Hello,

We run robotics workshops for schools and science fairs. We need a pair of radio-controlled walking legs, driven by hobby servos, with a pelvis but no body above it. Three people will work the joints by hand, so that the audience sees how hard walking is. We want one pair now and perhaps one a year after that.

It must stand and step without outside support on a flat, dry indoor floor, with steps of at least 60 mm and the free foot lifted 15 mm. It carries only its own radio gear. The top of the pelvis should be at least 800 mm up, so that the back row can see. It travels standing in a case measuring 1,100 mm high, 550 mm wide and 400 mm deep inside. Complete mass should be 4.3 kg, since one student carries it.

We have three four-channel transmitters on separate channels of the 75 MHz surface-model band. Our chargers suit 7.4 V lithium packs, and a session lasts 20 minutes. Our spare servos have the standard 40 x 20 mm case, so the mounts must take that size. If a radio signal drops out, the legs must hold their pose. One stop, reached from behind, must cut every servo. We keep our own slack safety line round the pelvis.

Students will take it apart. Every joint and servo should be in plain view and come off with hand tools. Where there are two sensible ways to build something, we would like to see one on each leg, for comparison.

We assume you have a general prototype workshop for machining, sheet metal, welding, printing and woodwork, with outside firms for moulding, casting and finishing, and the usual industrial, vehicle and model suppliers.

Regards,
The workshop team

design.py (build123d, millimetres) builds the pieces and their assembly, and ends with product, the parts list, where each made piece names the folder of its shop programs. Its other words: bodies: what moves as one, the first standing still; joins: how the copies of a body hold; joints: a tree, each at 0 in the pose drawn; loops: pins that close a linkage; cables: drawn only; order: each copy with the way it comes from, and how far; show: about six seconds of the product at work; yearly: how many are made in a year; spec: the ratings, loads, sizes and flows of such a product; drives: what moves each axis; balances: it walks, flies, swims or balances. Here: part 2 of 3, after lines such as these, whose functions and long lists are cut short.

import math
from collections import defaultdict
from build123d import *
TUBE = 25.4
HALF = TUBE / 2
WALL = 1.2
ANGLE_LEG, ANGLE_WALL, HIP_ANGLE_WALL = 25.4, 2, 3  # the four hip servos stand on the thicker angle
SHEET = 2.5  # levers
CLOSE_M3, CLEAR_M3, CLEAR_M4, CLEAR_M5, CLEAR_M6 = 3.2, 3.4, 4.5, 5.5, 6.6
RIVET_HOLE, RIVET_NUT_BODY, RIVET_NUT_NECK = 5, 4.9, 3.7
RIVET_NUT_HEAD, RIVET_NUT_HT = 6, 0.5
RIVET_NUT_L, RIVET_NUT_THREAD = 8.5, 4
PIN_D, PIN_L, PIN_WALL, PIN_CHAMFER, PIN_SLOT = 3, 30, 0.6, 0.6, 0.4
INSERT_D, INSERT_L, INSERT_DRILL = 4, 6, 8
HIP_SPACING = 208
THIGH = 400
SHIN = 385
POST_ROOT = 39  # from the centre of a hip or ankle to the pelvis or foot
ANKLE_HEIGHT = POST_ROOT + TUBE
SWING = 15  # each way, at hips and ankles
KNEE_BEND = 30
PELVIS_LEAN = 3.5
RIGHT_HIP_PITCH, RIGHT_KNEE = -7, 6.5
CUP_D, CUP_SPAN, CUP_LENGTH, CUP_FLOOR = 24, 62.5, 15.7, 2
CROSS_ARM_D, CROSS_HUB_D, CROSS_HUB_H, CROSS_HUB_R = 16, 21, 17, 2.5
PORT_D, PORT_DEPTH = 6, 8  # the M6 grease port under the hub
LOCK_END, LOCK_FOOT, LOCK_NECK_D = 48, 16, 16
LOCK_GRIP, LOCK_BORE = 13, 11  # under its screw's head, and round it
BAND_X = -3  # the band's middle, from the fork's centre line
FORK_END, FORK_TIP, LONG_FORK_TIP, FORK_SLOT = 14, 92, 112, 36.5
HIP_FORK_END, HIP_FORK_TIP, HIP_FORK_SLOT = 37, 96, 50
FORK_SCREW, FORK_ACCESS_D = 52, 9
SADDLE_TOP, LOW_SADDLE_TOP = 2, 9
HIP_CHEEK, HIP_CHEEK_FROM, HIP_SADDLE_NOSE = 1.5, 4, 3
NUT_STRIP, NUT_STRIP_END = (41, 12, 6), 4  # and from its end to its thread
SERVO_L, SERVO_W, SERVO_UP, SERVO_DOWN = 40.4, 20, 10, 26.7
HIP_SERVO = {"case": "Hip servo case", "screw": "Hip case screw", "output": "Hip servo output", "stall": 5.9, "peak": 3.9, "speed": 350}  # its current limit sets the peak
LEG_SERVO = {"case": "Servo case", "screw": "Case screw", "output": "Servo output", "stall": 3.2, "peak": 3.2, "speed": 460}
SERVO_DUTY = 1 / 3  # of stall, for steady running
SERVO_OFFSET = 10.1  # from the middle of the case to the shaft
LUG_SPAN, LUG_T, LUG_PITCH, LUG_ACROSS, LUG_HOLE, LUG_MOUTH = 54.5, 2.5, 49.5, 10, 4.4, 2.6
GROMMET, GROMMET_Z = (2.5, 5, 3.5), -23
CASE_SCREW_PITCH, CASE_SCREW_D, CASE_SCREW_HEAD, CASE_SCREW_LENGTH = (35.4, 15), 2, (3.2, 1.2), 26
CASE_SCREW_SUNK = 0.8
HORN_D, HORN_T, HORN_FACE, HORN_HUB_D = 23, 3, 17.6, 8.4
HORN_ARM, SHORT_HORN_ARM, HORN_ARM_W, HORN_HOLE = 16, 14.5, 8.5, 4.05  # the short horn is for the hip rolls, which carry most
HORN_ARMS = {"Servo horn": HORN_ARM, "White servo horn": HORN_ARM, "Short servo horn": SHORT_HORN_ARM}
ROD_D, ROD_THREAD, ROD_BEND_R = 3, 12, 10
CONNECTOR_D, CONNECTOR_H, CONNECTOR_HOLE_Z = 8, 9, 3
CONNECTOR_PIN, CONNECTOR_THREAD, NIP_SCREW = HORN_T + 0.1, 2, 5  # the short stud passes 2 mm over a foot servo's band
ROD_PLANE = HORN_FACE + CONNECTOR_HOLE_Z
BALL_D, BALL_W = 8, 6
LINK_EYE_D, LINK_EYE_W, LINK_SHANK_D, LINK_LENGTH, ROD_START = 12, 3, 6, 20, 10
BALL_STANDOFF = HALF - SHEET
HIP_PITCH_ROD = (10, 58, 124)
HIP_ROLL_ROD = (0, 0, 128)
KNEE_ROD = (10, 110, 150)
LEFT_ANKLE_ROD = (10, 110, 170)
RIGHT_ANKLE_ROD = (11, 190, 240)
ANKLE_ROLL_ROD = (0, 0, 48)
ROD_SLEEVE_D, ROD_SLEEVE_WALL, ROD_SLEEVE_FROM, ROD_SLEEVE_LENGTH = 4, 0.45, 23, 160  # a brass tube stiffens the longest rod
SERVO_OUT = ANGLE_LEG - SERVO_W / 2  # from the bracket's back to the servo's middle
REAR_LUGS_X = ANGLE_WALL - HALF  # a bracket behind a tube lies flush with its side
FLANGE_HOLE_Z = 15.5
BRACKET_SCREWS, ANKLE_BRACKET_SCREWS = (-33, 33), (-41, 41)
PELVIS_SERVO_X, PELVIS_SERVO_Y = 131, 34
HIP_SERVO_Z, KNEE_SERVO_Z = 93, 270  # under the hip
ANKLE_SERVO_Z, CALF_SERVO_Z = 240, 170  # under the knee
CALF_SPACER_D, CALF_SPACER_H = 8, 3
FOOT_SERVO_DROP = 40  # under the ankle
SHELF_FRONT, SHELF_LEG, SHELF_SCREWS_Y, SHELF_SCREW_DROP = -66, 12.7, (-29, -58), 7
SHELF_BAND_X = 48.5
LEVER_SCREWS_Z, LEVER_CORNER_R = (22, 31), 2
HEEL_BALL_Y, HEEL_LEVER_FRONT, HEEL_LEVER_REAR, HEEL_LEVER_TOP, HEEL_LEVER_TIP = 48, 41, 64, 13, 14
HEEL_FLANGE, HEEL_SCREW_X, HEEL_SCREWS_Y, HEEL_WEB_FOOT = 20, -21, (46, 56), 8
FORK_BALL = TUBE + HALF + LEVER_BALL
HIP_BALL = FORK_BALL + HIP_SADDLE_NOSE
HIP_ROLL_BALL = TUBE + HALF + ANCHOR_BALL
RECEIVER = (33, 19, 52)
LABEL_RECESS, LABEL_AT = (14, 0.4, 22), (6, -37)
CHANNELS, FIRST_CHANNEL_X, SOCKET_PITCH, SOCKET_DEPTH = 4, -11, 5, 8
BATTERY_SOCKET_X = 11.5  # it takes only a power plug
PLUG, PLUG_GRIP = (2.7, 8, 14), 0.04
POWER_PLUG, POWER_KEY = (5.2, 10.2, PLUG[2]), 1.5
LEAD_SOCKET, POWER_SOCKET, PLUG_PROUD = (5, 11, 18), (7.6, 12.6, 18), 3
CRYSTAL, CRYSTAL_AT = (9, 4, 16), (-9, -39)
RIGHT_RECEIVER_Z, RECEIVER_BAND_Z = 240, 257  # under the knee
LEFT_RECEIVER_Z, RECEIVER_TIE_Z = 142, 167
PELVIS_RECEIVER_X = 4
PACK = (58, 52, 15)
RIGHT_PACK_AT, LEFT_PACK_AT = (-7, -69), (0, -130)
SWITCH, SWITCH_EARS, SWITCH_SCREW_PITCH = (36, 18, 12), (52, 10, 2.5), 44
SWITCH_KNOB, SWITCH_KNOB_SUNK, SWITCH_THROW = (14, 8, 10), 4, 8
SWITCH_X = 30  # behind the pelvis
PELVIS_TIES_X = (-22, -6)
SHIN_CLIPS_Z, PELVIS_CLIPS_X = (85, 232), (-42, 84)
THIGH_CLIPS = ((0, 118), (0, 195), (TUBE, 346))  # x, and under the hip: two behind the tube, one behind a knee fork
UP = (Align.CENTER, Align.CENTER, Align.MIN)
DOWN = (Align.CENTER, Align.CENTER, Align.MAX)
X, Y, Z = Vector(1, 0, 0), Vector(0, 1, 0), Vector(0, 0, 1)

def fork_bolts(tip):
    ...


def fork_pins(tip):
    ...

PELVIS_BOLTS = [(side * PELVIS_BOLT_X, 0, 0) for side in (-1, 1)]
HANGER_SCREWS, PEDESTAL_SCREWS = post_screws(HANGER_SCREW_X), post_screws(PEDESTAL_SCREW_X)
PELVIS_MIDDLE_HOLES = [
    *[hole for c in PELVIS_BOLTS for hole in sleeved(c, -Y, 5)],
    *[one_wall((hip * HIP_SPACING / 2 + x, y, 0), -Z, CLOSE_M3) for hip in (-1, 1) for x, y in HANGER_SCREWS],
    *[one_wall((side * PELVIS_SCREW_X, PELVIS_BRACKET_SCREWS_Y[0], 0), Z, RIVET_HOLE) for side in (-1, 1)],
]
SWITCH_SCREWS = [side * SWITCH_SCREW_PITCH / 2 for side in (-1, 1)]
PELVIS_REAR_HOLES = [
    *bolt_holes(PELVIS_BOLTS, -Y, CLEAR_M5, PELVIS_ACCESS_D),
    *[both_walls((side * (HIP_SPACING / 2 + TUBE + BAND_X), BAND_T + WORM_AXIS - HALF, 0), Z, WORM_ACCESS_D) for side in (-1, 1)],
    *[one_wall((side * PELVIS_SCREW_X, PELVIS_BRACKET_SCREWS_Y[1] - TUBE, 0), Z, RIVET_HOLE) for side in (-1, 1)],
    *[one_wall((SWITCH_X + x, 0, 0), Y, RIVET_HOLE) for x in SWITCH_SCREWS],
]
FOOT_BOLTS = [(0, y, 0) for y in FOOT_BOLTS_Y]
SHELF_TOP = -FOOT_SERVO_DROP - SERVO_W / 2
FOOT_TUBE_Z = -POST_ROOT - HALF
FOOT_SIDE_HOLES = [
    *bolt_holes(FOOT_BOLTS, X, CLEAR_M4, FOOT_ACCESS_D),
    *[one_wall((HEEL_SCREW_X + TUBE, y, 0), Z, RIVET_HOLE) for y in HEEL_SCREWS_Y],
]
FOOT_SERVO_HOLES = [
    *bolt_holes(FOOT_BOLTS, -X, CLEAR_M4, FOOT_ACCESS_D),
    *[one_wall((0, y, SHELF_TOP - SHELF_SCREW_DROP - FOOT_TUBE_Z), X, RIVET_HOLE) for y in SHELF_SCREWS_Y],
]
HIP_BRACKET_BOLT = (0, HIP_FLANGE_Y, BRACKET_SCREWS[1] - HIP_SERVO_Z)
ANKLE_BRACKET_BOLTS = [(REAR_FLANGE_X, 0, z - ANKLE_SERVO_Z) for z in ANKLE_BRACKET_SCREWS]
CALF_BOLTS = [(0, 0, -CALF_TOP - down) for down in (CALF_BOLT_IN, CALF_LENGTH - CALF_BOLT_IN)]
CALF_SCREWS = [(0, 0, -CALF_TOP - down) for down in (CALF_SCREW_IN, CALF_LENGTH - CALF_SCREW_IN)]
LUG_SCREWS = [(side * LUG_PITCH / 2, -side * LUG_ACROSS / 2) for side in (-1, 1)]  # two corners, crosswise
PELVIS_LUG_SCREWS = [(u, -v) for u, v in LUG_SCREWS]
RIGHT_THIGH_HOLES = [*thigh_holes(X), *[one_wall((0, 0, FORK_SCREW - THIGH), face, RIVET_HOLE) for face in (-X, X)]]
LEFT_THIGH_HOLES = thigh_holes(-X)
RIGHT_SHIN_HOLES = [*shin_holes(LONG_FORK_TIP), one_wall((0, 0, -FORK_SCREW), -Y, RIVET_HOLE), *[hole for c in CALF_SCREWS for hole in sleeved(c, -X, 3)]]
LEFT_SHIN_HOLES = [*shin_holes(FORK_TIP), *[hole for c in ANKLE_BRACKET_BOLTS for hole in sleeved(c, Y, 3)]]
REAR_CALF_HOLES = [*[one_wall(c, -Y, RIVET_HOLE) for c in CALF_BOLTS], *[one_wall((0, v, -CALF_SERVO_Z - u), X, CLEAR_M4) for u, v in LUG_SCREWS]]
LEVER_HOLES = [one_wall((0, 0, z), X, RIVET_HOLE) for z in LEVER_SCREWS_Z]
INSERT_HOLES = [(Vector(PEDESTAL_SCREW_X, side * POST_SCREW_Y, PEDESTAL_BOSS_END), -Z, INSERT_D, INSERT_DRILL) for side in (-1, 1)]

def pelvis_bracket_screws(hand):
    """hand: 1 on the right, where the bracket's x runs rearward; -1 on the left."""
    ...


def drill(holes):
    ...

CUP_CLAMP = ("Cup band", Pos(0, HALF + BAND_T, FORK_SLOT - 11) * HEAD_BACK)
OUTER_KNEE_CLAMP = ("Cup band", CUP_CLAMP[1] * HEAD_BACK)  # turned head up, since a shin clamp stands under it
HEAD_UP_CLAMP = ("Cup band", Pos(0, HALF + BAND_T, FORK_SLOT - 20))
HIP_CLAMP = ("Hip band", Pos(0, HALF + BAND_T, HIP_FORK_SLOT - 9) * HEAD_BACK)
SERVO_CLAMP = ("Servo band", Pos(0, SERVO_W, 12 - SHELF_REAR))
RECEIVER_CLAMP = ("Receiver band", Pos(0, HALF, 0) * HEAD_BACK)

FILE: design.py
def make_rod_connector():
    """Swivels in the horn; the rod slides through along x, and an M3 screw nips it."""
    with BuildPart() as connector:
        Cylinder(CONNECTOR_D / 2, CONNECTOR_H, align=UP)
        Cylinder(HORN_HOLE / 2 - 0.025, CONNECTOR_PIN, align=DOWN)
        Cylinder(3 / 2, CONNECTOR_PIN + CONNECTOR_THREAD, align=DOWN)  # M3
        drill([((-CONNECTOR_D, 0, CONNECTOR_HOLE_Z), X, ROD_D + 0.08, 2 * CONNECTOR_D), ((0, 0, CONNECTOR_HOLE_Z), Z, 3, CONNECTOR_H)])
    return connector.part


def make_link_socket():
    """The ball's centre is the origin, the eye looks along y, the rod screws in from +z."""
    with BuildPart() as socket:
        with Locations(Plane.XZ):
            Cylinder(LINK_EYE_D / 2, LINK_EYE_W)
        with BuildSketch(Plane.XZ):
            root, shank = BALL_D / 2 + 0.5, LINK_SHANK_D / 2
            Polygon((0, root), (LINK_EYE_W / 2 - 0.1, root), (shank, root + shank), (shank, LINK_LENGTH), (0, LINK_LENGTH), align=None)
        revolve(axis=Axis.Z)
        Sphere(BALL_D / 2 + 0.03, rotation=(90, 0, 0), mode=Mode.SUBTRACT)
        drill([((0, 0, ROD_START - 1), Z, ROD_D, LINK_LENGTH)])  # M3
    return socket.part


def make_link_ball():
    with BuildPart() as ball:
        Sphere(BALL_D / 2)
        Box(BALL_D + 1, BALL_D + 1, BALL_W, mode=Mode.INTERSECT)
        Hole(3.04 / 2)
    return ball.part


def make_lug_spacer():
    with BuildPart() as spacer:
        Cylinder(CALF_SPACER_D / 2, CALF_SPACER_H, align=UP)
        Hole(4.2 / 2)
    return spacer.part


# ================================================================ bought: radio gear
def socket_x(channel):
    """Channels count from 1."""
    return FIRST_CHANNEL_X + (channel - 1) * SOCKET_PITCH


def power_outline(tight=0):
    """Two corners are cut off, as a key."""
    with BuildSketch() as outline:
        Rectangle(POWER_PLUG[0] - tight, POWER_PLUG[1])
        chamfer(outline.vertices().group_by(Axis.Y)[-1], POWER_KEY)
    return outline.sketch


def make_receiver():
    """Its back lies on y = 0, and the sockets are in its upper end, z = 0."""
    depth = RECEIVER[1]
    with BuildPart() as receiver:
        Box(*RECEIVER, align=(Align.CENTER, Align.MAX, Align.MAX))
        fillet(receiver.edges().filter_by(Axis.X), 1.5)
        with Locations(*[(socket_x(k + 1), -depth / 2, 0) for k in range(CHANNELS)]):
            Box(PLUG[0] - PLUG_GRIP, PLUG[1], SOCKET_DEPTH, align=DOWN, mode=Mode.SUBTRACT)
            Box(0.8, PLUG[1] / 2 + 1, SOCKET_DEPTH, align=(Align.CENTER, Align.MIN, Align.MAX), mode=Mode.SUBTRACT)  # keyway
        extrude(Pos(BATTERY_SOCKET_X, -depth / 2) * power_outline(PLUG_GRIP), amount=-SOCKET_DEPTH, mode=Mode.SUBTRACT)
        with Locations((CRYSTAL_AT[0], -depth, CRYSTAL_AT[1])):
            Box(CRYSTAL[0] - PLUG_GRIP, *CRYSTAL[1:], mode=Mode.SUBTRACT)
        with Locations((LABEL_AT[0], -depth, LABEL_AT[1])):
            Box(*LABEL_RECESS, align=(Align.CENTER, Align.MIN, Align.CENTER), mode=Mode.SUBTRACT)
    return receiver.part


def make_crystal():
    with BuildPart() as crystal:
        Box(*CRYSTAL)
        fillet(crystal.faces().sort_by(Axis.Y)[0].edges(), 0.8)
    return crystal.part


def make_plug():
    """Three contacts at 2.54 mm and a key; the lead leaves at z = 0."""
    with BuildPart() as plug:
        Box(*PLUG, align=DOWN)
        Box(0.8, PLUG[1] / 2 + 1, PLUG[2], align=(Align.CENTER, Align.MIN, Align.MAX))
    return plug.part


def make_lead_socket():
    """The plug goes in at z = 0; the lead leaves at the far end."""
    with BuildPart() as socket:
        Box(*LEAD_SOCKET, align=DOWN)
        fillet(socket.edges().filter_by(Axis.Z), 0.8)
        Box(PLUG[0] - PLUG_GRIP, PLUG[1], PLUG[2] - PLUG_PROUD, align=DOWN, mode=Mode.SUBTRACT)
        Box(0.8, PLUG[1] / 2 + 1, PLUG[2] - PLUG_PROUD, align=(Align.CENTER, Align.MIN, Align.MAX), mode=Mode.SUBTRACT)
    return socket.part


def make_power_plug():
    """Two contacts; the lead leaves at z = 0."""
    with BuildPart() as plug:
        extrude(power_outline(), amount=-POWER_PLUG[2])
    return plug.part


def make_power_socket():
    with BuildPart() as socket:
        Box(*POWER_SOCKET, align=DOWN)
        fillet(socket.edges().filter_by(Axis.Z), 0.8)
        extrude(power_outline(PLUG_GRIP), amount=PLUG_PROUD - POWER_PLUG[2], mode=Mode.SUBTRACT)
    return socket.part


def make_battery():
    """Four cells of AA size side by side along x, in a shrunk sleeve."""
    with BuildPart() as pack:
        with BuildSketch(Plane.XZ):
            RectangleRounded(PACK[0], PACK[2], 6.5, align=(Align.CENTER, Align.MIN))
        extrude(amount=PACK[1] / 2, both=True)
        fillet(pack.faces().filter_by(Axis.Y).edges(), 2.5)
    return pack.part


def make_switch_body():
    with BuildPart() as body:
        Box(*SWITCH, align=UP)
        Box(*SWITCH_EARS, align=UP)
        with Locations(*[(x, 0) for x in SWITCH_SCREWS]):
            Hole(CLOSE_M3 / 2)
        with Locations((0, 0, SWITCH[2])):
            Box(SWITCH_KNOB[0] + SWITCH_THROW, SWITCH_KNOB[1] + 0.1, SWITCH_KNOB_SUNK, align=DOWN, mode=Mode.SUBTRACT)
    return body.part


def make_switch_slider():
    with BuildPart() as slider:
        with Locations((SWITCH_THROW / 2, 0, SWITCH[2] - SWITCH_KNOB_SUNK)):
            Box(*SWITCH_KNOB, align=UP)
        fillet(slider.faces().sort_by(Axis.Z)[-1].edges(), 1)
    return slider.part


# ================================================================ bought: screws and nuts
PAN_HEADS = {3: (5.6, 2.4), 4: (8, 3.1)}
NUTS = {3: (5.5, 2.4, 4), 4: (7, 3.2, 5), 5: (8, 4.7, 6.2)}
THIN_NUT_H = 1.5


def make_pan_screw(d, length):
    head_d, head_h = PAN_HEADS[d]
    with BuildPart() as screw:
        Cylinder(head_d / 2, head_h, align=UP)
        fillet(screw.edges().sort_by(Axis.Z)[-1], head_h / 2)
        Cylinder(d / 2, length, align=DOWN)
        with Locations((0, 0, head_h)):
            Box(d, d / 5, head_h, mode=Mode.SUBTRACT)
            Box(d / 5, d, head_h, mode=Mode.SUBTRACT)
    return screw.part


def make_cap_screw(d, length):
    head_d, key = {3: (5.5, 2.5), 6: (10, 5)}[d]
    with BuildPart() as screw:
        Cylinder(head_d / 2, d, align=UP)
        Cylinder(d / 2, length, align=DOWN)
        with BuildSketch(Plane.XY.offset(d)):
            RegularPolygon(key / 2, 6, major_radius=False)
        extrude(amount=-d / 2, mode=Mode.SUBTRACT)
    return screw.part


def make_pelvis_bolt():
    with BuildPart() as bolt:
        with BuildSketch():
            RegularPolygon(8 / 2, 6, major_radius=False)
        extrude(amount=3.5)
        Cylinder(5 / 2, 35, align=DOWN)
    return bolt.part


def make_lock_nut(d):
    across, hexagon, height = NUTS[d]
    with BuildPart() as nut:
        with BuildSketch():
            RegularPolygon(across / 2, 6, major_radius=False)
        extrude(amount=hexagon)
        Cylinder(0.45 * across, height, align=UP)  # the collar round the nylon ring
        Hole(d / 2)
    return nut.part


def make_thin_nut():
    with BuildPart() as nut:
        with BuildSketch():
            RegularPolygon(NUTS[3][0] / 2, 6, major_radius=False)
        extrude(amount=THIN_NUT_H)
        Hole(3 / 2)  # M3
    return nut.part


def make_port_plug():
    with BuildPart() as plug:
        Cylinder(PORT_D / 2, PORT_DEPTH, align=DOWN)
        with BuildSketch():
            RegularPolygon(3 / 2, 6, major_radius=False)
        extrude(amount=-PORT_D / 2, mode=Mode.SUBTRACT)
    return plug.part


def make_rivet_nut():
    with BuildPart() as nut:
        Cone(RIVET_HOLE / 2, RIVET_NUT_HEAD / 2, RIVET_NUT_HT, align=DOWN)
        Cylinder(RIVET_NUT_BODY / 2, RIVET_NUT_L, align=DOWN)
        chamfer(nut.faces().sort_by(Axis.Z)[0].edges(), 0.4)
        with Locations((0, 0, -RIVET_NUT_L / 2)):
            with PolarLocations(RIVET_NUT_BODY / 2, 12):  # straight knurl
                Box(0.3, 0.4, RIVET_NUT_L - 3 * RIVET_NUT_HT, mode=Mode.SUBTRACT)
        Hole(3 / 2)  # M3
        Cylinder(RIVET_NUT_NECK / 2, RIVET_NUT_L - RIVET_NUT_THREAD, align=DOWN, mode=Mode.SUBTRACT)  # the neck that folds
    return nut.part


def make_spring_pin():
    with BuildPart() as pin:
        Cylinder(PIN_D / 2, PIN_L)
        chamfer(pin.edges().filter_by(GeomType.CIRCLE), PIN_CHAMFER, PIN_WALL / 2)
        Hole(PIN_D / 2 - PIN_WALL)
        with Locations((0, -PIN_D / 2, 0)):
            Box(PIN_SLOT, PIN_D, PIN_L, mode=Mode.SUBTRACT)
    return pin.part


def make_insert():
    with BuildPart() as insert:
        Cylinder(INSERT_D / 2, INSERT_L, align=DOWN)
        Hole(3 / 2)  # M3
    return insert.part


# ================================================================ where each copy stands, and how it gets there
places = defaultdict(list)
bodies = defaultdict(list, pelvis=[])
joints, loops, drives, joins = [], [], [], []


def frame_at(frame, origin, x_dir, z_dir):
    return frame * Plane(origin, x_dir=x_dir, z_dir=z_dir).location


def point(frame, at=(0, 0, 0)):
    return (frame * Pos(at)).position


def way_of(frame, direction):
    return point(frame, direction) - point(frame)


def listed(vector):
    return [round(v, 4) for v in vector]


def copy_of(piece, place, body):
    places[piece].append(place)
    name = f"{piece}-{len(places[piece])}"
    bodies[body].append(name)
    return name


class Bench:
    """The steps that build one body. Places and ways are given in its frame."""

    def __init__(self, body, frame, steps=None):
        self.body, self.frame, self.steps = body, frame, [] if steps is None else steps

    def at(self, place):
        """The same bench, seen from another frame."""
        return Bench(self.body, self.frame * place, self.steps)

    def step(self, names, *moves):
        step = {"put": names}
        if len(moves) == 1:
            step |= {"from": listed(way_of(self.frame, moves[0].normalized())), "travel": round(moves[0].length, 1)}
        elif moves:
            step["path"] = [listed(way_of(self.frame, move)) for move in moves]
        self.steps.append(step)

    def put(self, piece, place=Pos(), *moves):
        """moves lead from its place outward."""
        name = copy_of(piece, self.frame * place, self.body)
        self.step([name], *moves)
        return name

    def fasten(self, piece, at, out, travel=50):
        """A screw or nut that bears at this point and comes from out."""
        return self.put(piece, Plane(at, z_dir=out).location, out * travel)

    def wrap(self, piece, place):
        name = copy_of(piece, self.frame * place, self.body)
        self.steps.append({"put": [name], "in_place": "threaded"})
        return name

    def clamp(self, kind, place, *gripped):
        """A hose clamp: its band is led round, and its worm draws it tight."""
        piece, worm = kind
        band = self.wrap(piece, place)
        self.put("Clamp worm", place * worm, way_of(place, Y) * 15)
        joins.extend([band, name, "clamp"] for name in gripped)

    def bring(self, other, name, *moves):
        """Fits what another bench has built."""
        self.steps.append({"group": name, "steps": other.steps})
        self.step([f"@{name}"], *moves)


def seat(out, along):
    """The frame of the fork, post or saddle whose cup points along out."""
    return Plane(out * TUBE, x_dir=out, z_dir=along).location


def hinge(name, on, moves, frame, axis, limits=None):
    joints.append({"name": name, "type": "hinge", "on": on, "moves": moves, "at": listed(point(frame)), "axis": listed(way_of(frame, axis))})
    if limits:
        joints[-1]["range"] = [round(limit, 2) for limit in limits]


def fit_sleeve(bench, centre, face, bolt):
    bench.fasten(f"Sleeve M{bolt}", Vector(centre) - face * (HALF - WALL), face)


def fit_rivet_nuts(bench, tube, holes):
    for mouth, way, d, _ in holes:
        if d == RIVET_HOLE:
            joins.append([bench.fasten("Rivet nut", mouth, -way), tube, "crimp"])


def put_tube(bench, piece, holes, *moves):
    """A tube, and the rivet nuts in it."""
    tube = bench.put(piece, Pos(), *moves)
    fit_rivet_nuts(bench, tube, holes)
    return tube


def fit_forks(bench, tube, out, along, pieces, tip):
    """Two forks astride a leg tube. They go on over two pins, which line up their seats; the bolts' nuts are toward out."""
    for z in fork_bolts(tip):
        fit_sleeve(bench, along * z, -out, 4)
    for z in fork_pins(tip):
        joins.append([bench.put("Spring pin", Plane(along * z, x_dir=along.cross(out), z_dir=out).location, -out * 50), tube, "press"])
    forks = [bench.put(piece, seat(out * side, along), out * side * 60) for side, piece in zip((-1, 1), pieces)]
    for z in fork_bolts(tip):
        bench.fasten("Screw M4x40", along * z - out * (HALF + WALL), -out, 70)
        bench.fasten("Lock nut M4", along * z + out * (HALF + WALL), out)
    for way, piece in zip((-out, out), pieces):
        if piece == "Screwed fork":
            bench.fasten("Screw M3x10", along * FORK_SCREW + way * (HALF + WALL), way, 70)
    return forks


def fit_saddles(bench, out, along, pieces=("Saddle", "Saddle")):
    return [bench.put(piece, seat(out * side, along), -along * 50) for side, piece in zip((-1, 1), pieces)]


def fit_lever(bench, piece, place, tube=None):
    """On rivet nuts in a tube, or else on the tapped nose of a hip saddle."""
    if tube:
        fit_rivet_nuts(bench.at(place), tube, LEVER_HOLES)
    face = bench.at(place * Pos(HALF if tube else HALF + HIP_SADDLE_NOSE, 0, 0))
    face.put(piece, Pos(), X * 50)
    for z in LEVER_SCREWS_Z:
        face.fasten("Screw M3x12" if tube else "Screw M3x8", (SHEET, 0, z), X)


def fit_servo(bench, kind, lead_end, *moves):
    """bench stands at the middle of the lugs' underside; the lead leaves toward lead_end * x. The horn comes later."""
    frame = bench.frame * Rot(0, 0, 90 - 90 * lead_end) * Pos(SERVO_OFFSET, 0, 0)
    case = copy_of(kind["case"], frame, bench.body)
    heads = [Pos(u * CASE_SCREW_PITCH[0] / 2 - SERVO_OFFSET, v * CASE_SCREW_PITCH[1] / 2, CASE_SCREW_SUNK - SERVO_DOWN) for u in (-1, 1) for v in (-1, 1)]
    unit = [case, *[copy_of(kind["screw"], frame * head * Rot(180, 0, 0), bench.body) for head in heads]]
    bench.step(unit, *moves)
    return {"frame": frame, "body": bench.body, "kind": kind, "case": case, "unit": unit}


def fit_bracket_servo(bench, kind, lead_end, lug_screws=LUG_SCREWS, wall=ANGLE_WALL):
    """The bare lugs are bolted down hard, without their rubber grommets."""
    servo = fit_servo(bench, kind, lead_end, Y * 60)
    for u, v in lug_screws:
        bench.fasten("Screw M4x16", (u, v, LUG_T), Z)
        bench.put("Lock nut M4", Plane((u, v, -wall), z_dir=-Z).location, -Z * 13, X * u)
    return servo


def flange_at(u, behind=-ANGLE_WALL):
    """On the axis of a bracket's screw, so far behind the flange's back."""
    return Vector(u, -SERVO_OUT - behind, FLANGE_HOLE_Z)


def bolt_through(bench, u, wall=ANGLE_WALL):
    bench.fasten("Screw M3x35", flange_at(u, -wall), Y, 70)
    bench.fasten("Lock nut M3", flange_at(u, TUBE), -Y)


def fit_cross(lower, frame, above, body):
    """A universal joint, laid in the saddles of the link below, to which its y cups belong; its x cups belong to the link above."""
    joint = Bench(body, frame)
    cross = copy_of("Cross", frame, body)
    cups = [copy_of("Bearing cup", frame_at(frame, out * CUP_SPAN / 2, Z, out), owner) for out, owner in ((-X, above), (X, above), (-Y, lower.body), (Y, lower.body))]
    joint.step([cross, *cups])
    port = -Z * CROSS_HUB_H / 2
    if body == lower.body:  # a knee
        joint.put("Knee lock", Pos(0, 0, -LOCK_END), -Z * 50)
        joint.fasten("Lock screw", port - Z * LOCK_GRIP, -Z)
    else:
        joint.fasten("Port plug", port, -Z, 20)
    lower.bring(joint, f"joint over the {lower.body}", Z * 80)
    return cups[:2], cups[2:]


def fit_clamps(bench, kinds, out, along, worms, cups, saddles):
    """One clamp on each of two cups; worms: the side of each fork on which its screw lies."""
    for side, kind, worm, cup, saddle in zip((-1, 1), kinds, worms, cups, saddles):
        place = seat(out * side, along) * Pos(BAND_X, 0, 0)
        bench.clamp(kind, place if way_of(place, Y).dot(worm) > 0 else place * Rot(0, 0, 180), cup, saddle)


def fit_linkage(name, servo, side, rod, rod_sizes, target, ball, post_way, ball_midway, lever_arm, out, horn="Servo horn", cranked=1):
    """Horn, connector, rod and ball link, from a servo to the ball on the target's lever.

    side: the hand on which the horn stands, seen from the ball; post_way: from the ball to its lever;
    ball_midway: where the ball is at the middle of the joint's range, which sets the rod's length; out: away from the leg;
    cranked: -1 turns the rod's crank the other way.
    """
    frame, kind, throw = servo["frame"], servo["kind"], HORN_ARMS[horn]
    seen, midway = (point(frame.inverse(), p) for p in (point(target.frame, ball), ball_midway))
    far, length = math.hypot(seen.X, seen.Y), math.hypot(midway.X, midway.Y)
    angle = math.atan2(seen.Y, seen.X) + side * math.acos((throw**2 + far**2 - length**2) / (2 * throw * far))
    horn_frame = frame * Rot(0, 0, math.degrees(angle))
    pin = Vector(throw * math.cos(angle), throw * math.sin(angle), ROD_PLANE)

    # The cranked rod is turned in the connector until its end meets the ball.
    crank, rise, _ = rod_sizes
    aside = math.sqrt(max(crank**2 - (seen.Z - ROD_PLANE) ** 2, 0))
    chord = Vector(pin.X - seen.X, pin.Y - seen.Y, 0)
    tail = chord.normalized().rotate(Axis.Z, -side * cranked * math.degrees(math.asin(aside / length)))
    foot = pin - tail * chord.dot(tail)
    rod_frame = frame_at(frame, foot, seen - foot if crank else Z, tail)
    shank = way_of(rod_frame, Vector(-crank, 0, rise) if crank else Z).normalized()
    post = way_of(target.frame, post_way)
    centre = point(target.frame, ball)

    output = copy_of(kind["output"], horn_frame, f"{name} horn")
    servo["unit"].append(output)
    arm = Bench(f"{name} horn", horn_frame)
    arm.put(horn)
    link = Bench(f"{name} rod", frame_at(frame, pin - Z * CONNECTOR_HOLE_Z, tail, Z), arm.steps)
    link.put("Rod connector", Pos(), Z * 20)
    link.fasten("Thin nut M3", (0, 0, -CONNECTOR_PIN), -Z, 20)  # tight on the pin's shoulder, with thread locker
    wire = copy_of(rod, rod_frame, link.body)
    link.step([wire], -X * (rod_sizes[2] - length + 20))
    link.fasten("Nip screw", (0, 0, CONNECTOR_HOLE_Z + ROD_D / 2 + NIP_SCREW), Z, 20)
    ball_end = Bench(link.body, Pos(), arm.steps)
    if rod_sizes == RIGHT_ANKLE_ROD:
        sleeve = ball_end.put("Rod sleeve", Plane(centre + shank * ROD_SLEEVE_FROM, z_dir=shank).location, -shank * (ROD_SLEEVE_FROM + ROD_SLEEVE_LENGTH))
        joins.append([sleeve, wire, "glue"])
    socket = copy_of("Link socket", Plane(centre, x_dir=post.cross(shank), z_dir=shank).location, link.body)
    ball_end.step([socket, copy_of("Link ball", Plane(centre, z_dir=post).location, target.body)], -shank * 30)

    out = way_of(target.frame, out)
    Bench(servo["body"], Pos(), order).bring(arm, f"{name} linkage", way_of(frame, Z) * 6, way_of(frame, tail) * 4, out * 80)
    Bench(arm.body, horn_frame, order).fasten("Screw M3x8", (0, 0, HORN_FACE), Z, 25)
    lever_end = Bench(target.body, Pos(centre), order)
    lever_end.put("Ball spacer", Plane(post * BALL_STANDOFF, z_dir=-post).location, out * 60)
    lever_end.fasten("Ball screw", -post * BALL_W / 2, -post, 30)
    lever_end.fasten("Lock nut M3", post * (BALL_STANDOFF + SHEET), post, 20)

    # A pulse of 1 to 2 ms turns the servo 135 degrees, of which the linkage needs 121 at most; it stays 2 degrees of the joint or more short of dead centre.
    # Horn and swivel only follow the loop, so they have no range
    hinge(f"{name} horn", servo["body"], arm.body, frame, Z)
    hinge(f"{name} swivel", arm.body, link.body, link.frame, Z)
    loops.append({"between": [link.body, target.body], "type": "ball", "at": listed(centre), "axis": listed(post)})
    ratio = lever_arm / throw  # at mid-range; it rises toward the ends
    rated, peak = SERVO_DUTY * kind["stall"] * ratio, kind["peak"] * ratio
    drives.append({"joint": name, "by": [servo["case"], output], "rated": round(rated, 1), "peak": round(peak, 1), "speed": round(kind["speed"] / ratio), "brake": False})


# ---------------------------------------------------------------- the stance
def stance(sag):
    """The pelvis's frame, midway between the hips, and the right ankle's, with the right hip sagged by this angle."""
    pelvis = Pos(HIP_SPACING / 2, 0, ANKLE_HEIGHT + SHIN + THIGH) * Rot(0, sag, 0) * Rot(PELVIS_LEAN, 0, 0) * Pos(-HIP_SPACING / 2, 0, 0)
    knee = pelvis * Pos(-HIP_SPACING / 2, 0, 0) * Rot(RIGHT_HIP_PITCH, 0, 0) * Pos(0, 0, -THIGH)
    return pelvis, knee * Rot(RIGHT_KNEE, 0, 0) * Pos(0, 0, -SHIN)


PELVIS_SAG = 0
for _ in range(5):
    PELVIS_SAG -= math.degrees((point(stance(PELVIS_SAG)[1]).Z - ANKLE_HEIGHT) / HIP_SPACING)
PELVIS = stance(PELVIS_SAG)[0]
LEGS = {  # side, hip pitch, hip roll, knee
    "right": (-1, RIGHT_HIP_PITCH, 0, RIGHT_KNEE),
    "left": (1, -PELVIS_LEAN, -PELVIS_SAG, 0),
}

# ---------------------------------------------------------------- pelvis
order = []
pelvis = Bench("pelvis", PELVIS, order)
deck = pelvis.at(Pos(0, 0, POST_ROOT + HALF))
middle_tube = put_tube(deck, "Pelvis middle tube", PELVIS_MIDDLE_HOLES)
hanger_saddles, servos, shins, thigh_backs, stance_angles = {}, {}, {}, {}, {}
for leg, (side, *_) in LEGS.items():
    hip = pelvis.at(Pos(side * HIP_SPACING / 2, 0, 0))
    hip.put("Nut plate", Pos(0, 0, POST_ROOT + WALL), X * side * 120)
    hip.put("Post", seat(X * side, Z), -Z * 50)
    fit_lever(hip, f"{leg.capitalize()} hip anchor", seat(-X * side, Z), hip.put("Anchor post", seat(-X * side, Z), -Z * 50))
    hanger_saddles[leg] = fit_saddles(hip, X, Z, ["Hanger saddle"] * 2)
    for x, y in HANGER_SCREWS:
        hip.fasten("Hanger screw", (x, y, LOW_SADDLE_TOP), -Z)
for at in PELVIS_BOLTS:
    fit_sleeve(deck, at, -Y, 5)
deck.put("Pelvis front tube", Pos(0, -TUBE, 0), -Y * 50)
rear_tube = put_tube(deck.at(Pos(0, TUBE, 0)), "Pelvis rear tube", PELVIS_REAR_HOLES, Y * 50)
for at in PELVIS_BOLTS:
    deck.fasten("Pelvis bolt", Vector(at) - Y * (HALF + WALL), -Y, 70)
    deck.fasten("Lock nut M5", Vector(at) + Y * (HALF + WALL), Y)


def fit_pelvis_servo(leg, side):
    mount = pelvis.at(Plane((side * PELVIS_SERVO_X, PELVIS_SERVO_Y, POST_ROOT + TUBE + SERVO_OUT), x_dir=-Y * side, z_dir=-X * side).location)
    mount.put(f"{leg.capitalize()} pelvis bracket", Pos(), Y * 50)
    for u in pelvis_bracket_screws(-side):
        mount.fasten("Screw M3x12", flange_at(u, -HIP_ANGLE_WALL), Y)
    servos[f"{leg} hip pitch"] = fit_bracket_servo(mount, HIP_SERVO, -side, PELVIS_LUG_SCREWS, HIP_ANGLE_WALL)


# ---------------------------------------------------------------- legs
def rear_mount(down):
    """A servo bracket on the back of a thigh or shin; the shaft points to +x."""
    return Plane((REAR_LUGS_X, HALF + SERVO_OUT, -down), x_dir=-Z, z_dir=X).location


def build_thigh(leg, side, frame):
    thigh = Bench(f"{leg} thigh", frame)
    tube = put_tube(thigh, f"{leg.capitalize()} thigh", RIGHT_THIGH_HOLES if leg == "right" else LEFT_THIGH_HOLES)
    fit_forks(thigh, tube, -Y, -Z, ["Hip fork"] * 2, HIP_FORK_TIP)
    knee_forks = fit_forks(thigh.at(Pos(0, 0, -THIGH)), tube, X, Z, ["Screwed fork" if leg == "right" else "Fork"] * 2, FORK_TIP)
    thigh_backs[leg] = [knee_forks[1] if x else tube for x, _ in THIGH_CLIPS]
    saddles = fit_saddles(thigh, Y, -Z, ["Front hip saddle", "Rear hip saddle"])
    fit_lever(thigh, "Lever", seat(Y, -Z))

    fit_sleeve(thigh, HIP_BRACKET_BOLT, -X * side, 3)
    mount = thigh.at(Plane((-side * (HALF + SERVO_OUT), -ROD_PLANE, -HIP_SERVO_Z), x_dir=-Z * side, z_dir=Y).location)
    mount.put("Hip bracket", Pos(), Y * 50)
    bolt_through(mount, -side * BRACKET_SCREWS[1], HIP_ANGLE_WALL)
    mount.fasten("Screw M3x12", flange_at(-side * BRACKET_SCREWS[0], -HIP_ANGLE_WALL), Y)
    servos[f"{leg} hip roll"] = fit_bracket_servo(mount, HIP_SERVO, -side, wall=HIP_ANGLE_WALL)

    mount = thigh.at(rear_mount(KNEE_SERVO_Z))
    mount.put("Servo bracket", Pos(), Y * 50)
    for u in BRACKET_SCREWS:
        mount.fasten("Screw M3x12", flange_at(u), Y)
    servos[f"{leg} knee"] = fit_bracket_servo(mount, LEG_SERVO, -1)
    return thigh, saddles

def build_tube_calf(shin):
    front = shin.at(Pos(-TUBE, 0, 0))
    for at in CALF_SCREWS:
        fit_sleeve(shin, at, -X, 3)
    front.put("Front calf", Pos(), -X * 50)
    for at in CALF_SCREWS:
        front.fasten("Screw M3x35", Vector(at) + X * (HALF - WALL), -X, 70)
        shin.fasten("Lock nut M3", Vector(at) + X * HALF, X)

    rear = Bench(shin.body, front.frame * Pos(0, TUBE, 0))
    put_tube(rear, "Rear calf", REAR_CALF_HOLES)
    mount = rear.at(Plane((HALF + CALF_SPACER_H, 0, -CALF_SERVO_Z), x_dir=-Z, z_dir=X).location)
    servo = fit_servo(mount, LEG_SERVO, -1, Z * 70)
    for (u, v), turn in zip(LUG_SCREWS, (180, 0)):
        mount.put("Lug spacer", Pos(u, v, -CALF_SPACER_H), X * 2 * u)
        mount.put("Nut strip", Pos(u, v, -CALF_SPACER_H - WALL - NUT_STRIP[2]) * Rot(0, 0, turn), X * 2.5 * u)
        mount.fasten("Screw M4x16", (u, v, LUG_T), Z)
    shin.bring(rear, "rear calf", Y * 50)
    for at in CALF_BOLTS:
        front.fasten("Screw M3x10", Vector(at) + Y * (HALF - WALL), -Y, 70)
    return servo


def build_bracket_calf(shin):
    for at in ANKLE_BRACKET_BOLTS:
        fit_sleeve(shin, at, Y, 3)
    mount = shin.at(rear_mount(ANKLE_SERVO_Z))
    mount.put("Ankle bracket", Pos(), Y * 50)
    for u in ANKLE_BRACKET_SCREWS:
        bolt_through(mount, u)
    return fit_bracket_servo(mount, LEG_SERVO, -1)


def build_shin(leg, frame):
    shin = Bench(f"{leg} shin", frame)
    holes, front_fork, ankle_forks, ankle_tip, build_calf = {
        "right": (RIGHT_SHIN_HOLES, "Screwed fork", ["Long fork", "Long lever fork"], LONG_FORK_TIP, build_tube_calf),
        "left": (LEFT_SHIN_HOLES, "Fork", ["Fork", "Lever fork"], FORK_TIP, build_bracket_calf),
    }[leg]
    tube = shins[leg] = put_tube(shin, f"{leg.capitalize()} shin", holes)
    ankle = shin.at(Pos(0, 0, -SHIN))
    fit_lever(shin, "Lever", seat(Y, -Z), fit_forks(shin, tube, -Y, -Z, ["Lever fork", front_fork], FORK_TIP)[0])
    fit_lever(ankle, "Roll lever", seat(X, Z), fit_forks(ankle, tube, X, Z, ankle_forks, ankle_tip)[1])
    servos[f"{leg} ankle pitch"] = build_calf(shin)
    return shin, fit_saddles(shin, Y, -Z)


def fit_pedestal(foot, place):
    foot.put("Post", place, Z * 50)
    aside = Bench(foot.body, foot.frame * place)
    saddle = aside.put("Foot saddle")
    for mouth, way, *_ in INSERT_HOLES:
        joins.append([aside.fasten("Insert", mouth, -way, 20), saddle, "press"])
    foot.bring(aside, f"{saddle} with inserts", Z * 50)
    return saddle


def build_foot(leg, frame):
    foot = Bench(f"{leg} foot", frame)
    sole = foot.at(Pos(0, 0, FOOT_TUBE_Z))
    middle = sole.put("Foot middle tube")
    for at in FOOT_BOLTS:
        fit_sleeve(sole, at, -X, 4)
    side_tube = sole.put("Foot side tube", Pos(-TUBE, 0, 0), -X * 50)
    put_tube(sole.at(Pos(TUBE, 0, 0)), "Foot servo tube", FOOT_SERVO_HOLES, X * 50)
    for at in FOOT_BOLTS:
        sole.fasten("Screw M4x35", Vector(at) - X * (HALF + WALL), -X, 70)
        sole.fasten("Lock nut M4", Vector(at) + X * (HALF + WALL), X)
    saddles = [fit_pedestal(foot, seat(Y * out, -Z)) for out in (-1, 1)]
    for y, x in PEDESTAL_SCREWS:
        foot.fasten("Screw M3x8", (x, y, -POST_ROOT - WALL), -Z, 60)
    fit_rivet_nuts(sole.at(Pos(-TUBE, 0, 0)), side_tube, FOOT_SIDE_HOLES)
    foot.put(f"{leg.capitalize()} heel lever", Pos(), Z * 60)
    for y in HEEL_SCREWS_Y:
        foot.fasten("Screw M3x12", (HEEL_SCREW_X, y, SHEET - POST_ROOT), Z)

    shelf = foot.put("Servo shelf", Plane((3 * HALF, 0, SHELF_TOP), x_dir=Y, z_dir=-Z).location, X * 50)
    for y in SHELF_SCREWS_Y:
        foot.fasten("Screw M3x12", (3 * HALF + ANGLE_WALL, y, SHELF_TOP - SHELF_SCREW_DROP), X)
    servo = fit_servo(foot.at(Plane((3 * HALF + SERVO_L / 2, -ROD_PLANE, -FOOT_SERVO_DROP), x_dir=X, z_dir=Y).location), LEG_SERVO, 1, X * 70)
    foot.clamp(SERVO_CLAMP, Plane((SHELF_BAND_X, 0, SHELF_TOP), x_dir=X, z_dir=-Y).location, servo["case"], shelf)
    servos[f"{leg} ankle roll"] = servo
    return foot, saddles, middle


def level_sole(shin):
    """The ankle's pitch and roll under a shin that stands in this frame."""
    plumb = way_of(shin.inverse(), Z)
    return math.degrees(math.atan2(-plumb.Y, plumb.Z)), math.degrees(math.asin(plumb.X))


def build_leg(leg, side, hip_pitch, hip_roll, knee_angle):
    hip = PELVIS * Pos(side * HIP_SPACING / 2, 0, 0)
    hip_cross = hip * Rot(hip_pitch, 0, 0)
    thigh, hip_saddles = build_thigh(leg, side, hip_cross * Rot(0, hip_roll, 0))
    knee = thigh.frame * Pos(0, 0, -THIGH)
    shin, knee_saddles = build_shin(leg, knee * Rot(knee_angle, 0, 0))
    ankle = shin.frame * Pos(0, 0, -SHIN)
    ankle_pitch, ankle_roll = level_sole(shin.frame)
    stance_angles[leg] = (hip_pitch, hip_roll, knee_angle, ankle_pitch, ankle_roll)
    ankle_cross = ankle * Rot(ankle_pitch, 0, 0)
    foot, foot_saddles, foot_tube_name = build_foot(leg, ankle_cross * Rot(0, ankle_roll, 0))

    hinge(f"{leg} hip pitch", "pelvis", f"{leg} hip cross", hip, X, (-SWING - hip_pitch, SWING - hip_pitch))
    hinge(f"{leg} hip roll", f"{leg} hip cross", thigh.body, hip_cross, Y, (-SWING - hip_roll, SWING - hip_roll))
    hinge(f"{leg} knee", thigh.body, shin.body, knee, X, (-knee_angle, KNEE_BEND - knee_angle))
    hinge(f"{leg} ankle pitch", shin.body, f"{leg} ankle cross", ankle, X, (-SWING - ankle_pitch, SWING - ankle_pitch))
    hinge(f"{leg} ankle roll", f"{leg} ankle cross", foot.body, ankle_cross, Y, (-SWING - ankle_roll, SWING - ankle_roll))

    # Each cross is clamped into the link below it on the bench, where nothing stands over the screws. The robot is then built upside down
    # in a vice, so that the next saddles lie in their forks until that link is set on them.
    def by_side(inner, outer):
        return (inner, outer)[::side]

    outward = (X * side, X * side)
    for upper, cross_frame, cross_body, lower, (upper_clamps, upper_worms, upper_saddles), (lower_clamp, lower_worms, lower_saddles) in (
        (Bench("pelvis", hip, order), hip_cross, f"{leg} hip cross", thigh, (by_side(CUP_CLAMP, HEAD_UP_CLAMP), (Y, Y), hanger_saddles[leg]), (HIP_CLAMP, outward, hip_saddles)),
        (Bench(thigh.body, knee, order), shin.frame, shin.body, shin, (by_side(CUP_CLAMP, OUTER_KNEE_CLAMP), (-Y, -Y), None), (CUP_CLAMP, outward, knee_saddles)),
        (Bench(shin.body, ankle, order), ankle_cross, f"{leg} ankle cross", foot, ([HEAD_UP_CLAMP] * 2, (-Y, -Y), None), (CUP_CLAMP, (-X, X), foot_saddles)),
    ):
        upper_cups, lower_cups = fit_cross(lower, cross_frame, upper.body, cross_body)
        fit_clamps(lower, [lower_clamp] * 2, Y, -Z, lower_worms, lower_cups, lower_saddles)
        upper_saddles = upper_saddles or fit_saddles(upper, X, Z)
        upper.bring(lower, lower.body, -Z * 80)
        fit_clamps(upper, upper_clamps, X, Z, upper_worms, upper_cups, upper_saddles)
    fit_pelvis_servo(leg, side)

    white = "White servo horn" if leg == "right" else "Servo horn"
    anchor, ankle_rod = -X * side * HIP_ROLL_BALL, RIGHT_ANKLE_ROD if leg == "right" else LEFT_ANKLE_ROD
    fit_linkage(f"{leg} hip pitch", servos[f"{leg} hip pitch"], -side, "Hip pitch rod", HIP_PITCH_ROD, thigh, Y * HIP_BALL, X, point(hip, Y * HIP_BALL), HIP_BALL, Y, cranked=-1)
    fit_linkage(f"{leg} hip roll", servos[f"{leg} hip roll"], -side, "Hip roll rod", HIP_ROLL_ROD, Bench("pelvis", hip), anchor, Y, point(thigh.frame, anchor), HIP_ROLL_BALL, -X * side, "Short servo horn")
    fit_linkage(f"{leg} knee", servos[f"{leg} knee"], 1, "Knee rod", KNEE_ROD, shin, Y * FORK_BALL, X, point(knee * Rot(KNEE_BEND / 2, 0, 0), Y * FORK_BALL), FORK_BALL, Y, white)
    fit_linkage(f"{leg} ankle pitch", servos[f"{leg} ankle pitch"], 1, f"{leg.capitalize()} ankle rod", ankle_rod, foot, Y * HEEL_BALL_Y, -X, point(ankle, Y * HEEL_BALL_Y), HEEL_BALL_Y, Y, white)
    fit_linkage(f"{leg} ankle roll", servos[f"{leg} ankle roll"], -1, "Ankle roll rod", ANKLE_ROLL_ROD, Bench(shin.body, ankle), X * FORK_BALL, Y, point(foot.frame, X * FORK_BALL), FORK_BALL, X)
    return [Bench(link.body, link.frame, order) for link in (thigh, shin, foot)], foot_tube_name


(right_thigh, right_shin, right_foot), right_foot_tube = build_leg("right", *LEGS["right"])
(left_thigh, left_shin, left_foot), left_foot_tube = build_leg("left", *LEGS["left"])


# ---------------------------------------------------------------- radio gear
def fit_receiver(bench, crystal, place, *moves):
    frame = bench.frame * place
    names = [copy_of("Receiver", frame, bench.body), copy_of(crystal, frame * Pos(CRYSTAL_AT[0], -RECEIVER[1], CRYSTAL_AT[1]), bench.body)]
    bench.step(names[:1], *moves)
    bench.step(names[1:], *moves)
    joins.append([*names, "press"])  # crystal and plugs are held by their sprung contacts
    return bench.at(place), names[0]


def plug_into(receiver, channel=None):
    """The end of a lead at its plug in a receiver: in a channel, or else in the battery socket."""
    bench, name = receiver
    place = Pos(socket_x(channel) if channel else BATTERY_SOCKET_X, -RECEIVER[1] / 2, PLUG[2] - SOCKET_DEPTH)
    joins.append([bench.put("Plug" if channel else "Power plug", place, Z * 12), name, "press"])
    return bench.body, point(bench.frame * place), way_of(bench.frame, Z), way_of(bench.frame, Y)


def loose_plug(bench, at, along, plug="Plug", socket="Lead socket"):
    """A plug that hangs on its lead, and its socket if it has one: the two ends of the leads that it joins."""
    end = bench.at(Plane(at, x_dir=Z.cross(along).cross(along), z_dir=-Vector(along)).location)
    across, back = way_of(end.frame, Y), way_of(end.frame, Z)
    name = end.put(plug, Pos(), Z * 15)
    if socket:
        joins.append([end.put(socket, Pos(0, 0, -PLUG_PROUD), -Z * 15), name, "press"])
    return (bench.body, point(end.frame), back, across), (bench.body, point(end.frame, (0, 0, -PLUG_PROUD - LEAD_SOCKET[2])), -back, across)


def fit_stop_switch(switch):
    """Screwed to the back of the pelvis, and switched on"""
    body, slider = copy_of("Switch body", switch.frame, switch.body), copy_of("Switch slider", switch.frame, "stop switch")
    switch.step([body, slider], Z * 40)
    for x in SWITCH_SCREWS:
        switch.fasten("Screw M3x12", (x, 0, SWITCH_EARS[2]), Z)
    joints.append({"name": "stop switch", "type": "slide", "on": switch.body, "moves": "stop switch", "at": listed(point(switch.frame, (0, 0, SWITCH[2]))),
                   "axis": listed(way_of(switch.frame, X)), "range": [-SWITCH_THROW, 0], "holds_by": [slider, body]})
    return switch


def stick_clip(bench, tube, at, along, out):
    joins.append([bench.put("Cable clip", Plane(at, x_dir=along, z_dir=out).location, out * 30), tube, "glue"])


def lead_end(bench, at, out, across):
    return bench.body, point(bench.frame, at), way_of(bench.frame, out), way_of(bench.frame, across)


def servo_end(name):
    servo = servos[name]
    return lead_end(Bench(servo["body"], servo["frame"]), (SERVO_L / 2 - SERVO_OFFSET + GROMMET[0], 0, GROMMET_Z), X, Y)


def pack_end(foot, pack_at, side, y):
    return lead_end(foot, (pack_at[0] + side * PACK[0] / 2, pack_at[1] + y, PACK[2] / 2 - POST_ROOT), X * side, Y)


def over(bench, *stations):
    return [(bench.body, point(bench.frame, at)) for at in stations]


def lead(kind, start, stations, end):
    """A flat lead: its wires run side by side from one end, through the stations, to the other."""
    size, *wires = kind
    path = [start[:2], *stations, end[:2]]
    ways = [start[2], *[((c - b).normalized() + (b - a).normalized()).normalized() for (_, a), (_, b), (_, c) in zip(path, path[1:], path[2:])], -end[2]]
    across = [start[3]]
    for way in ways[1:]:
        across.append((across[-1] - way * across[-1].dot(way)).normalized())
    for k, finish in enumerate(wires):
        aside = (k - (len(wires) - 1) / 2) * size
        cables.append({"d": size, "finish": finish, "through": [[body, listed(at + side * aside), listed(way)] for (body, at), way, side in zip(path, ways, across)]})


def extended_lead(kind, servo, stations, joint, more_stations, end):
    """A servo's own lead, which is 300 mm long, plugged into an extension lead."""
    plug, socket = joint
    lead(kind, servo_end(servo), stations, plug)
    lead(kind, socket, more_stations, end)


# Each lead: the diameter of its wires, and their colours.
WHITE_LEAD = (1.2, "white plastic", "red plastic", "black plastic")  # 22 AWG, thin-walled: pulse, plus, minus
DARK_LEAD = (1.2, "#40202c plastic", "#8c2430 plastic", "black plastic")
POWER_LEAD = (2.2, "#8c2430 plastic", "black plastic")  # 16 AWG
DARK_CHARGE_LEAD = (1.6, "#8c2430 plastic", "black plastic")
WHITE_CHARGE_LEAD = (1.6, "white plastic", "red plastic")
AERIAL = (1.2, "white plastic")
cables = []

# On the pelvis: the hip pitch servos' receiver, tied on underneath, and the stop switch
pelvis_receiver = fit_receiver(pelvis, "Pelvis crystal", Plane((PELVIS_RECEIVER_X, 3 * HALF - RECEIVER[0] / 2, POST_ROOT), x_dir=Y, z_dir=X).location, -Z * 50)
for x in PELVIS_TIES_X:
    tie = pelvis.wrap("Pelvis tie", Pos(x, 0, POST_ROOT))
    joins.extend([[tie, rear_tube, "tie"], [tie, pelvis_receiver[1], "tie"]])
switch = fit_stop_switch(deck.at(Plane((SWITCH_X, 3 * HALF, 0), x_dir=X, z_dir=Y).location))
for x in PELVIS_CLIPS_X:
    stick_clip(deck, rear_tube, (x, 3 * HALF, 0), X, Y)

# Each leg has a receiver on the front of its shin, the right one under a hose clamp and the left under a cable tie, and a pack on its foot.
right_receiver = fit_receiver(right_shin, "Crystal", Pos(HALF - RECEIVER[0] / 2, -HALF, -RIGHT_RECEIVER_Z), -Y * 50)
right_shin.clamp(RECEIVER_CLAMP, Plane((0, 0, -RECEIVER_BAND_Z), x_dir=Z, z_dir=-X).location, right_receiver[1], shins["right"])
left_receiver = fit_receiver(left_shin, "Left crystal", Pos(HALF - RECEIVER[0] / 2, -HALF, -LEFT_RECEIVER_Z), -Y * 50)
tie = left_shin.wrap("Shin tie", Plane((0, 0, -RECEIVER_TIE_Z), x_dir=Z, z_dir=-X).location)
joins.extend([[tie, shins["left"], "tie"], [tie, left_receiver[1], "tie"]])
joins.extend([[pelvis_receiver[1], rear_tube, "glue"], [left_receiver[1], shins["left"], "glue"]])  # foam tape
for foot, pack, at, tube in ((right_foot, "Battery", RIGHT_PACK_AT, right_foot_tube), (left_foot, "Left battery", LEFT_PACK_AT, left_foot_tube)):
    joins.append([foot.put(pack, Pos(*at, -POST_ROOT), Z * 40), tube, "glue"])  # foam tape
for leg, thigh, shin in (("right", right_thigh, right_shin), ("left", left_thigh, left_shin)):
    for (x, z), tube in zip(THIGH_CLIPS, thigh_backs[leg]):
        stick_clip(thigh, tube, (x, HALF, -z), Z, Y)
    for z in SHIN_CLIPS_Z:
        stick_clip(shin, shins[leg], (HALF, 0, -z), Z, X)

# The lanes in a cable clip, from the tube's centre: power leads inside, servo leads outside, each to either side.
POWER_LANE, SERVO_LANE, LANE = 16.3, 20.6, 2.6


def switch_end(side, lane):
    return lead_end(switch, (side * SWITCH[0] / 2, -lane * LANE, SWITCH[2] - 4), X * side, Y)


def down_the_leg(side, thigh, shin, lane):
    """From the switch along the pelvis, in a bight behind the hip, through the clips down the back of the thigh, and in a bight beside the knee
    to the shin's upper clip. The leads are laid into the clips from the side, and cross no tube's mouth"""
    a, clip = lane * LANE, PELVIS_CLIPS_X[side > 0]
    u, hip = side * a, pelvis.at(Pos(side * HIP_SPACING / 2, 0, 0))
    upper, middle, lower = [[(x + u, POWER_LANE, dz - z) for dz in (5, -5)] for x, z in THIGH_CLIPS]
    return [
        *over(deck, *[(clip + side * x, TUBE + POWER_LANE, a) for x in (-6, 6)]),
        *(over(hip, (39 - a, 46, 43 + a)) if side < 0 else over(hip, (18, 43, 50 + a), (33 + a, 48, 40 + a))),
        *over(hip, (36 + u, 57, 22)),
        *over(thigh, (38 + u, 62, -18), (32 + u, 52, -58), (13 + u, 32, -92), *upper, *middle, (11 + u, 19, -217), (24 + u, 19, -240), (27 + u, 19, -305), *lower),
        *over(thigh, (31 + u, 22, -368), (45 + u, 23 - u, -396)),
        *over(shin, (38, 14 - u, -32), (22, 5 - u, -62), *[(POWER_LANE, -u, z - SHIN_CLIPS_Z[0]) for z in (5, -5)]),
    ]


def clipped(shin, clip, x, lane):
    """Downward through one of a shin's clips."""
    return over(shin, *[(x, lane * LANE, z - SHIN_CLIPS_Z[clip]) for z in (5, -5)])


# Power: from each pack's plug up to the switch, and from the switch to the three battery sockets.
pack_plug, pack_socket = loose_plug(right_foot, (28, -149, -POST_ROOT + POWER_SOCKET[0] / 2), Vector(1, -0.7, 0), "Power plug", "Power socket")
lead(POWER_LEAD, pack_end(right_foot, RIGHT_PACK_AT, -1, 16), over(
    right_foot, (-47, -59, -32), (-50, -78, -34), (-46, -101, -35), (-43, -122, -35), (-24, -137, -35), (4, -137, -35)), pack_plug)
lead(POWER_LEAD, switch_end(-1, 1), down_the_leg(-1, right_thigh, right_shin, 1) + over(right_shin, (17, 7, -125), (17, -7, -165), (17, -7, -205)) + clipped(right_shin, 1, POWER_LANE, -1) + over(
    right_shin, (19, -10, -258), (22, -24, -282), (22, -44, -305)) + over(right_foot, (27, -55, 14), (33, -60, -12), (41, -84, -29), (46, -122, -34), (62, -142, -35), (62, -161, -35)), pack_socket)
lead(POWER_LEAD, switch_end(-1, -1), down_the_leg(-1, right_thigh, right_shin, -1) + over(right_shin, (17, -9, -125), (16, -17, -165), (9, -22, -210)), plug_into(right_receiver))
pack_plug, pack_socket = loose_plug(left_foot, (26, -86, -POST_ROOT + POWER_SOCKET[0] / 2), Y, "Power plug", "Power socket")
lead(POWER_LEAD, pack_end(left_foot, LEFT_PACK_AT, 1, 0), over(left_foot, (40, -122, -32), (38, -108, -33)), pack_plug)
lead(POWER_LEAD, switch_end(1, -1), down_the_leg(1, left_thigh, left_shin, -1) + over(left_shin, (16.5, 2.6, -160)) + clipped(left_shin, 1, POWER_LANE, 1) + over(
    left_shin, (19, -10, -270), (22, -28, -300)) + over(left_foot, (26, -42, 20), (26, -48, -20)), pack_socket)
lead(POWER_LEAD, switch_end(1, 1), down_the_leg(1, left_thigh, left_shin, 1) + over(left_shin, (16.5, -12, -106), (10, -21, -120)), plug_into(left_receiver))
lead(POWER_LEAD, lead_end(switch, (6, SWITCH[1] / 2, SWITCH[2] / 2), Y, Z), over(pelvis, (32, 41, 32), (22, 35, 29.5)), plug_into(pelvis_receiver))

# Each pack's charge lead lies on the floor.
lead(DARK_CHARGE_LEAD, pack_end(right_foot, RIGHT_PACK_AT, 1, 20), over(
    right_foot, (31, -47, -23), (23, -44, -2), (6, -46, 16), (-12, -46, 16), (-30, -40, 2), (-46, -32, -28), (-60, -40, -56)), loose_plug(right_foot, (-64, -68, PLUG[0] / 2 - ANKLE_HEIGHT), Vector(0.4, -1, 0), socket=None)[0])
lead(WHITE_CHARGE_LEAD, pack_end(left_foot, LEFT_PACK_AT, 1, -14), over(
    left_foot, (44, -147, -37), (56, -158, -57), (71, -177, -61), (96, -193, -61), (137, -163, -61), (176, -132, -61), (187, -120, -62)),
    loose_plug(left_foot, (180, -112, PLUG[0] / 2 - ANKLE_HEIGHT), Vector(-1, 0.5, 0), socket=None)[0])

# Hip pitch servos, round the pelvis ends and along its underside.
extended_lead(WHITE_LEAD, "right hip pitch", over(
    pelvis, (-154, 68, 90), (-149, 52, 106), (-142, 30, 114), (-135, 4, 116), (-127, -20, 102), (-126, -42, 78), (-138, -46, 63), (-160, -45, 60), (-169, -30, 47), (-164, -16, 36)),
    loose_plug(pelvis, (-158, -4, 34), Vector(0.2, 1, 0)), over(
    pelvis, (-146, 30, 33), (-120, 33, 34), (-80, 33, 34), (-56, 41, 29), (-10, 44, 24), (18, 38, 19), (29, 24, 22), (22, 16, 28)), plug_into(pelvis_receiver, 2))
extended_lead(WHITE_LEAD, "left hip pitch", over(
    pelvis, (157, 71, 70), (162, 58, 45), (166, 20, 18), (162, 4, 2), (152, 14, 8), (144, 30, 28), (128, 33, 34)),
    loose_plug(pelvis, (114, 32, 35), -X), over(pelvis, (66, 30, 34), (42, 14, 31)), plug_into(pelvis_receiver, 1))

# Right leg: channels 1 to 4 are ankle pitch, ankle roll, knee and hip roll.
lead(DARK_LEAD, servo_end("right ankle pitch"), over(
    right_shin, (-31, 27, -108), (-37, 31, -94), (-46, 38, -99), (-45, 45, -120), (-43, 34, -162), (-44, 19, -208), (-44, -6, -228), (-36, -22, -226), (-23, -24, -220)), plug_into(right_receiver, 1))
lead(DARK_LEAD, servo_end("right ankle roll"), over(right_foot, (88, -50, -33), (74, -58, -10), (69, -45, 10), (60, -32, 26), (44, -38, 20), (31, -46, 30)) + over(
    right_shin, (14, -46, -310), (6, -40, -250), (-5, -33, -222)), plug_into(right_receiver, 2))
extended_lead(DARK_LEAD, "right knee", over(right_thigh, (-34, 38, -238), (-32, 51, -262), (-26, 54, -289), (-24, 54, -320), (-28, 72, -368), (-28, 79, -397)) + over(right_shin, (-20, 70, -26)),
              loose_plug(right_shin, (-8, 64, -42), Vector(1, -0.3, -0.6)), over(right_shin, (24, 44, -60), (26, 16, -66)) + clipped(right_shin, 0, SERVO_LANE, 1) + over(
    right_shin, (25, -4, -125), (19, -22, -165), (-1, -23, -205)), plug_into(right_receiver, 3))
extended_lead(WHITE_LEAD, "right hip roll", over(
    right_thigh, (36, -45, -59), (44, -46, -76), (47, -44, -100), (46, -36, -125), (46, -25, -172), (46, -20, -239), (45, -20, -290)),
    loose_plug(right_thigh, (51, -25, -332), Vector(-0.1, 0, -1)), over(right_thigh, (47, -18, -380), (52, -2, -400)) + over(
    right_shin, (42, 2, -32), (26, -2, -62)) + clipped(right_shin, 0, SERVO_LANE, -1) + over(right_shin, (23, -14, -120), (17, -28, -165), (3, -27, -208)), plug_into(right_receiver, 4))

# Left leg: the same channels.
extended_lead(WHITE_LEAD, "left ankle pitch", over(left_shin, (-35, 36, -207), (-35, 46, -222), (-39, 46, -252), (-60, 40, -259), (-85, 40, -282), (-77, 34, -302), (-54, 26, -306)),
              loose_plug(left_shin, (-34, 21, -308), X), over(left_shin, (6, 21, -304), (19, 16, -284), (21, 7, -256)) + clipped(left_shin, 1, SERVO_LANE, 1)[::-1] + over(
    left_shin, (22, -4, -190), (20, -24, -150), (12, -33, -124), (-2, -31, -112), (-13, -24, -118)), plug_into(left_receiver, 1))
extended_lead(WHITE_LEAD, "left ankle roll", over(left_foot, (90, -38, -44), (88, -14, -54), (72, 22, -48), (56, 34, -10)) + over(left_shin, (42, 30, -330)),
              loose_plug(left_shin, (36, 20, -300), Vector(-0.2, -0.4, 1)), over(left_shin, (26, 0, -258)) + clipped(left_shin, 1, SERVO_LANE, -1)[::-1] + over(
    left_shin, (21, -12, -195), (18, -30, -154), (9, -37, -130), (-2, -32, -119), (-9, -25, -123)), plug_into(left_receiver, 2))
extended_lead(WHITE_LEAD, "left knee", over(
    left_thigh, (-42, 29, -238), (-60, 30, -258), (-93, 30, -291), (-112, 30, -329), (-114, 26, -351), (-100, 20, -360), (-76, 14, -346), (-52, 17, -332)),
    loose_plug(left_thigh, (-34, 21, -332), X), over(left_thigh, (8, 28, -338), (33, 31, -360), (44, 35, -398)) + over(
    left_shin, (41, 24, -36), (26, 7, -64)) + clipped(left_shin, 0, SERVO_LANE, 1) + over(left_shin, (25, -6, -106), (18, -25, -110), (4, -28, -108), (-5, -23, -120)), plug_into(left_receiver, 3))
extended_lead(WHITE_LEAD, "left hip roll", over(
    left_thigh, (-25, -51, -60), (-22, -58, -76), (-19, -54, -98), (-13, -43, -122), (-10, -28, -145), (-5, -22, -170), (10, -22, -201), (10, -20, -237), (-4, -20, -272), (-14, -20, -292)),
    loose_plug(left_thigh, (-25, -9, -300), Vector(-1, 1, -0.1)), over(left_thigh, (-45, 14, -305), (-40, 24, -315), (-22, 28, -321), (12, 30, -326), (41, 28, -352), (52, 28, -398)) + over(
    left_shin, (44, 14, -36), (27, 0, -64)) + clipped(left_shin, 0, SERVO_LANE, -1) + over(left_shin, (20, -14, -100), (10, -22, -110), (2, -22, -121)), plug_into(left_receiver, 4))


def hank_aerial(start, stations, hank):
    """An aerial, hanked and held by a rubber band."""
    turns = [(x * wide, y, z) for y, wide in ((-1.4, 1), (0, 0.85), (1.4, 0.7)) for x, z in ((1.2, 0), (9, -20), (0, -32), (-9, -20), (-1.2, 0), (-6, 14), (0, 23), (6, 14))]
    lead(AERIAL, start, stations + over(hank, *turns[:-3]), lead_end(hank, (-3, 1.4, 20), -Z, Y))
    band = [Rot(0, 0, 90 * k) * Pos(3.3, 0, k / 4 - 2) for k in range(17)]
    cables.append({"d": 1, "finish": "#d8a820 rubber", "through": [[hank.body, listed(point(hank.frame * at)), listed(way_of(hank.frame * at, Y))] for at in band]})
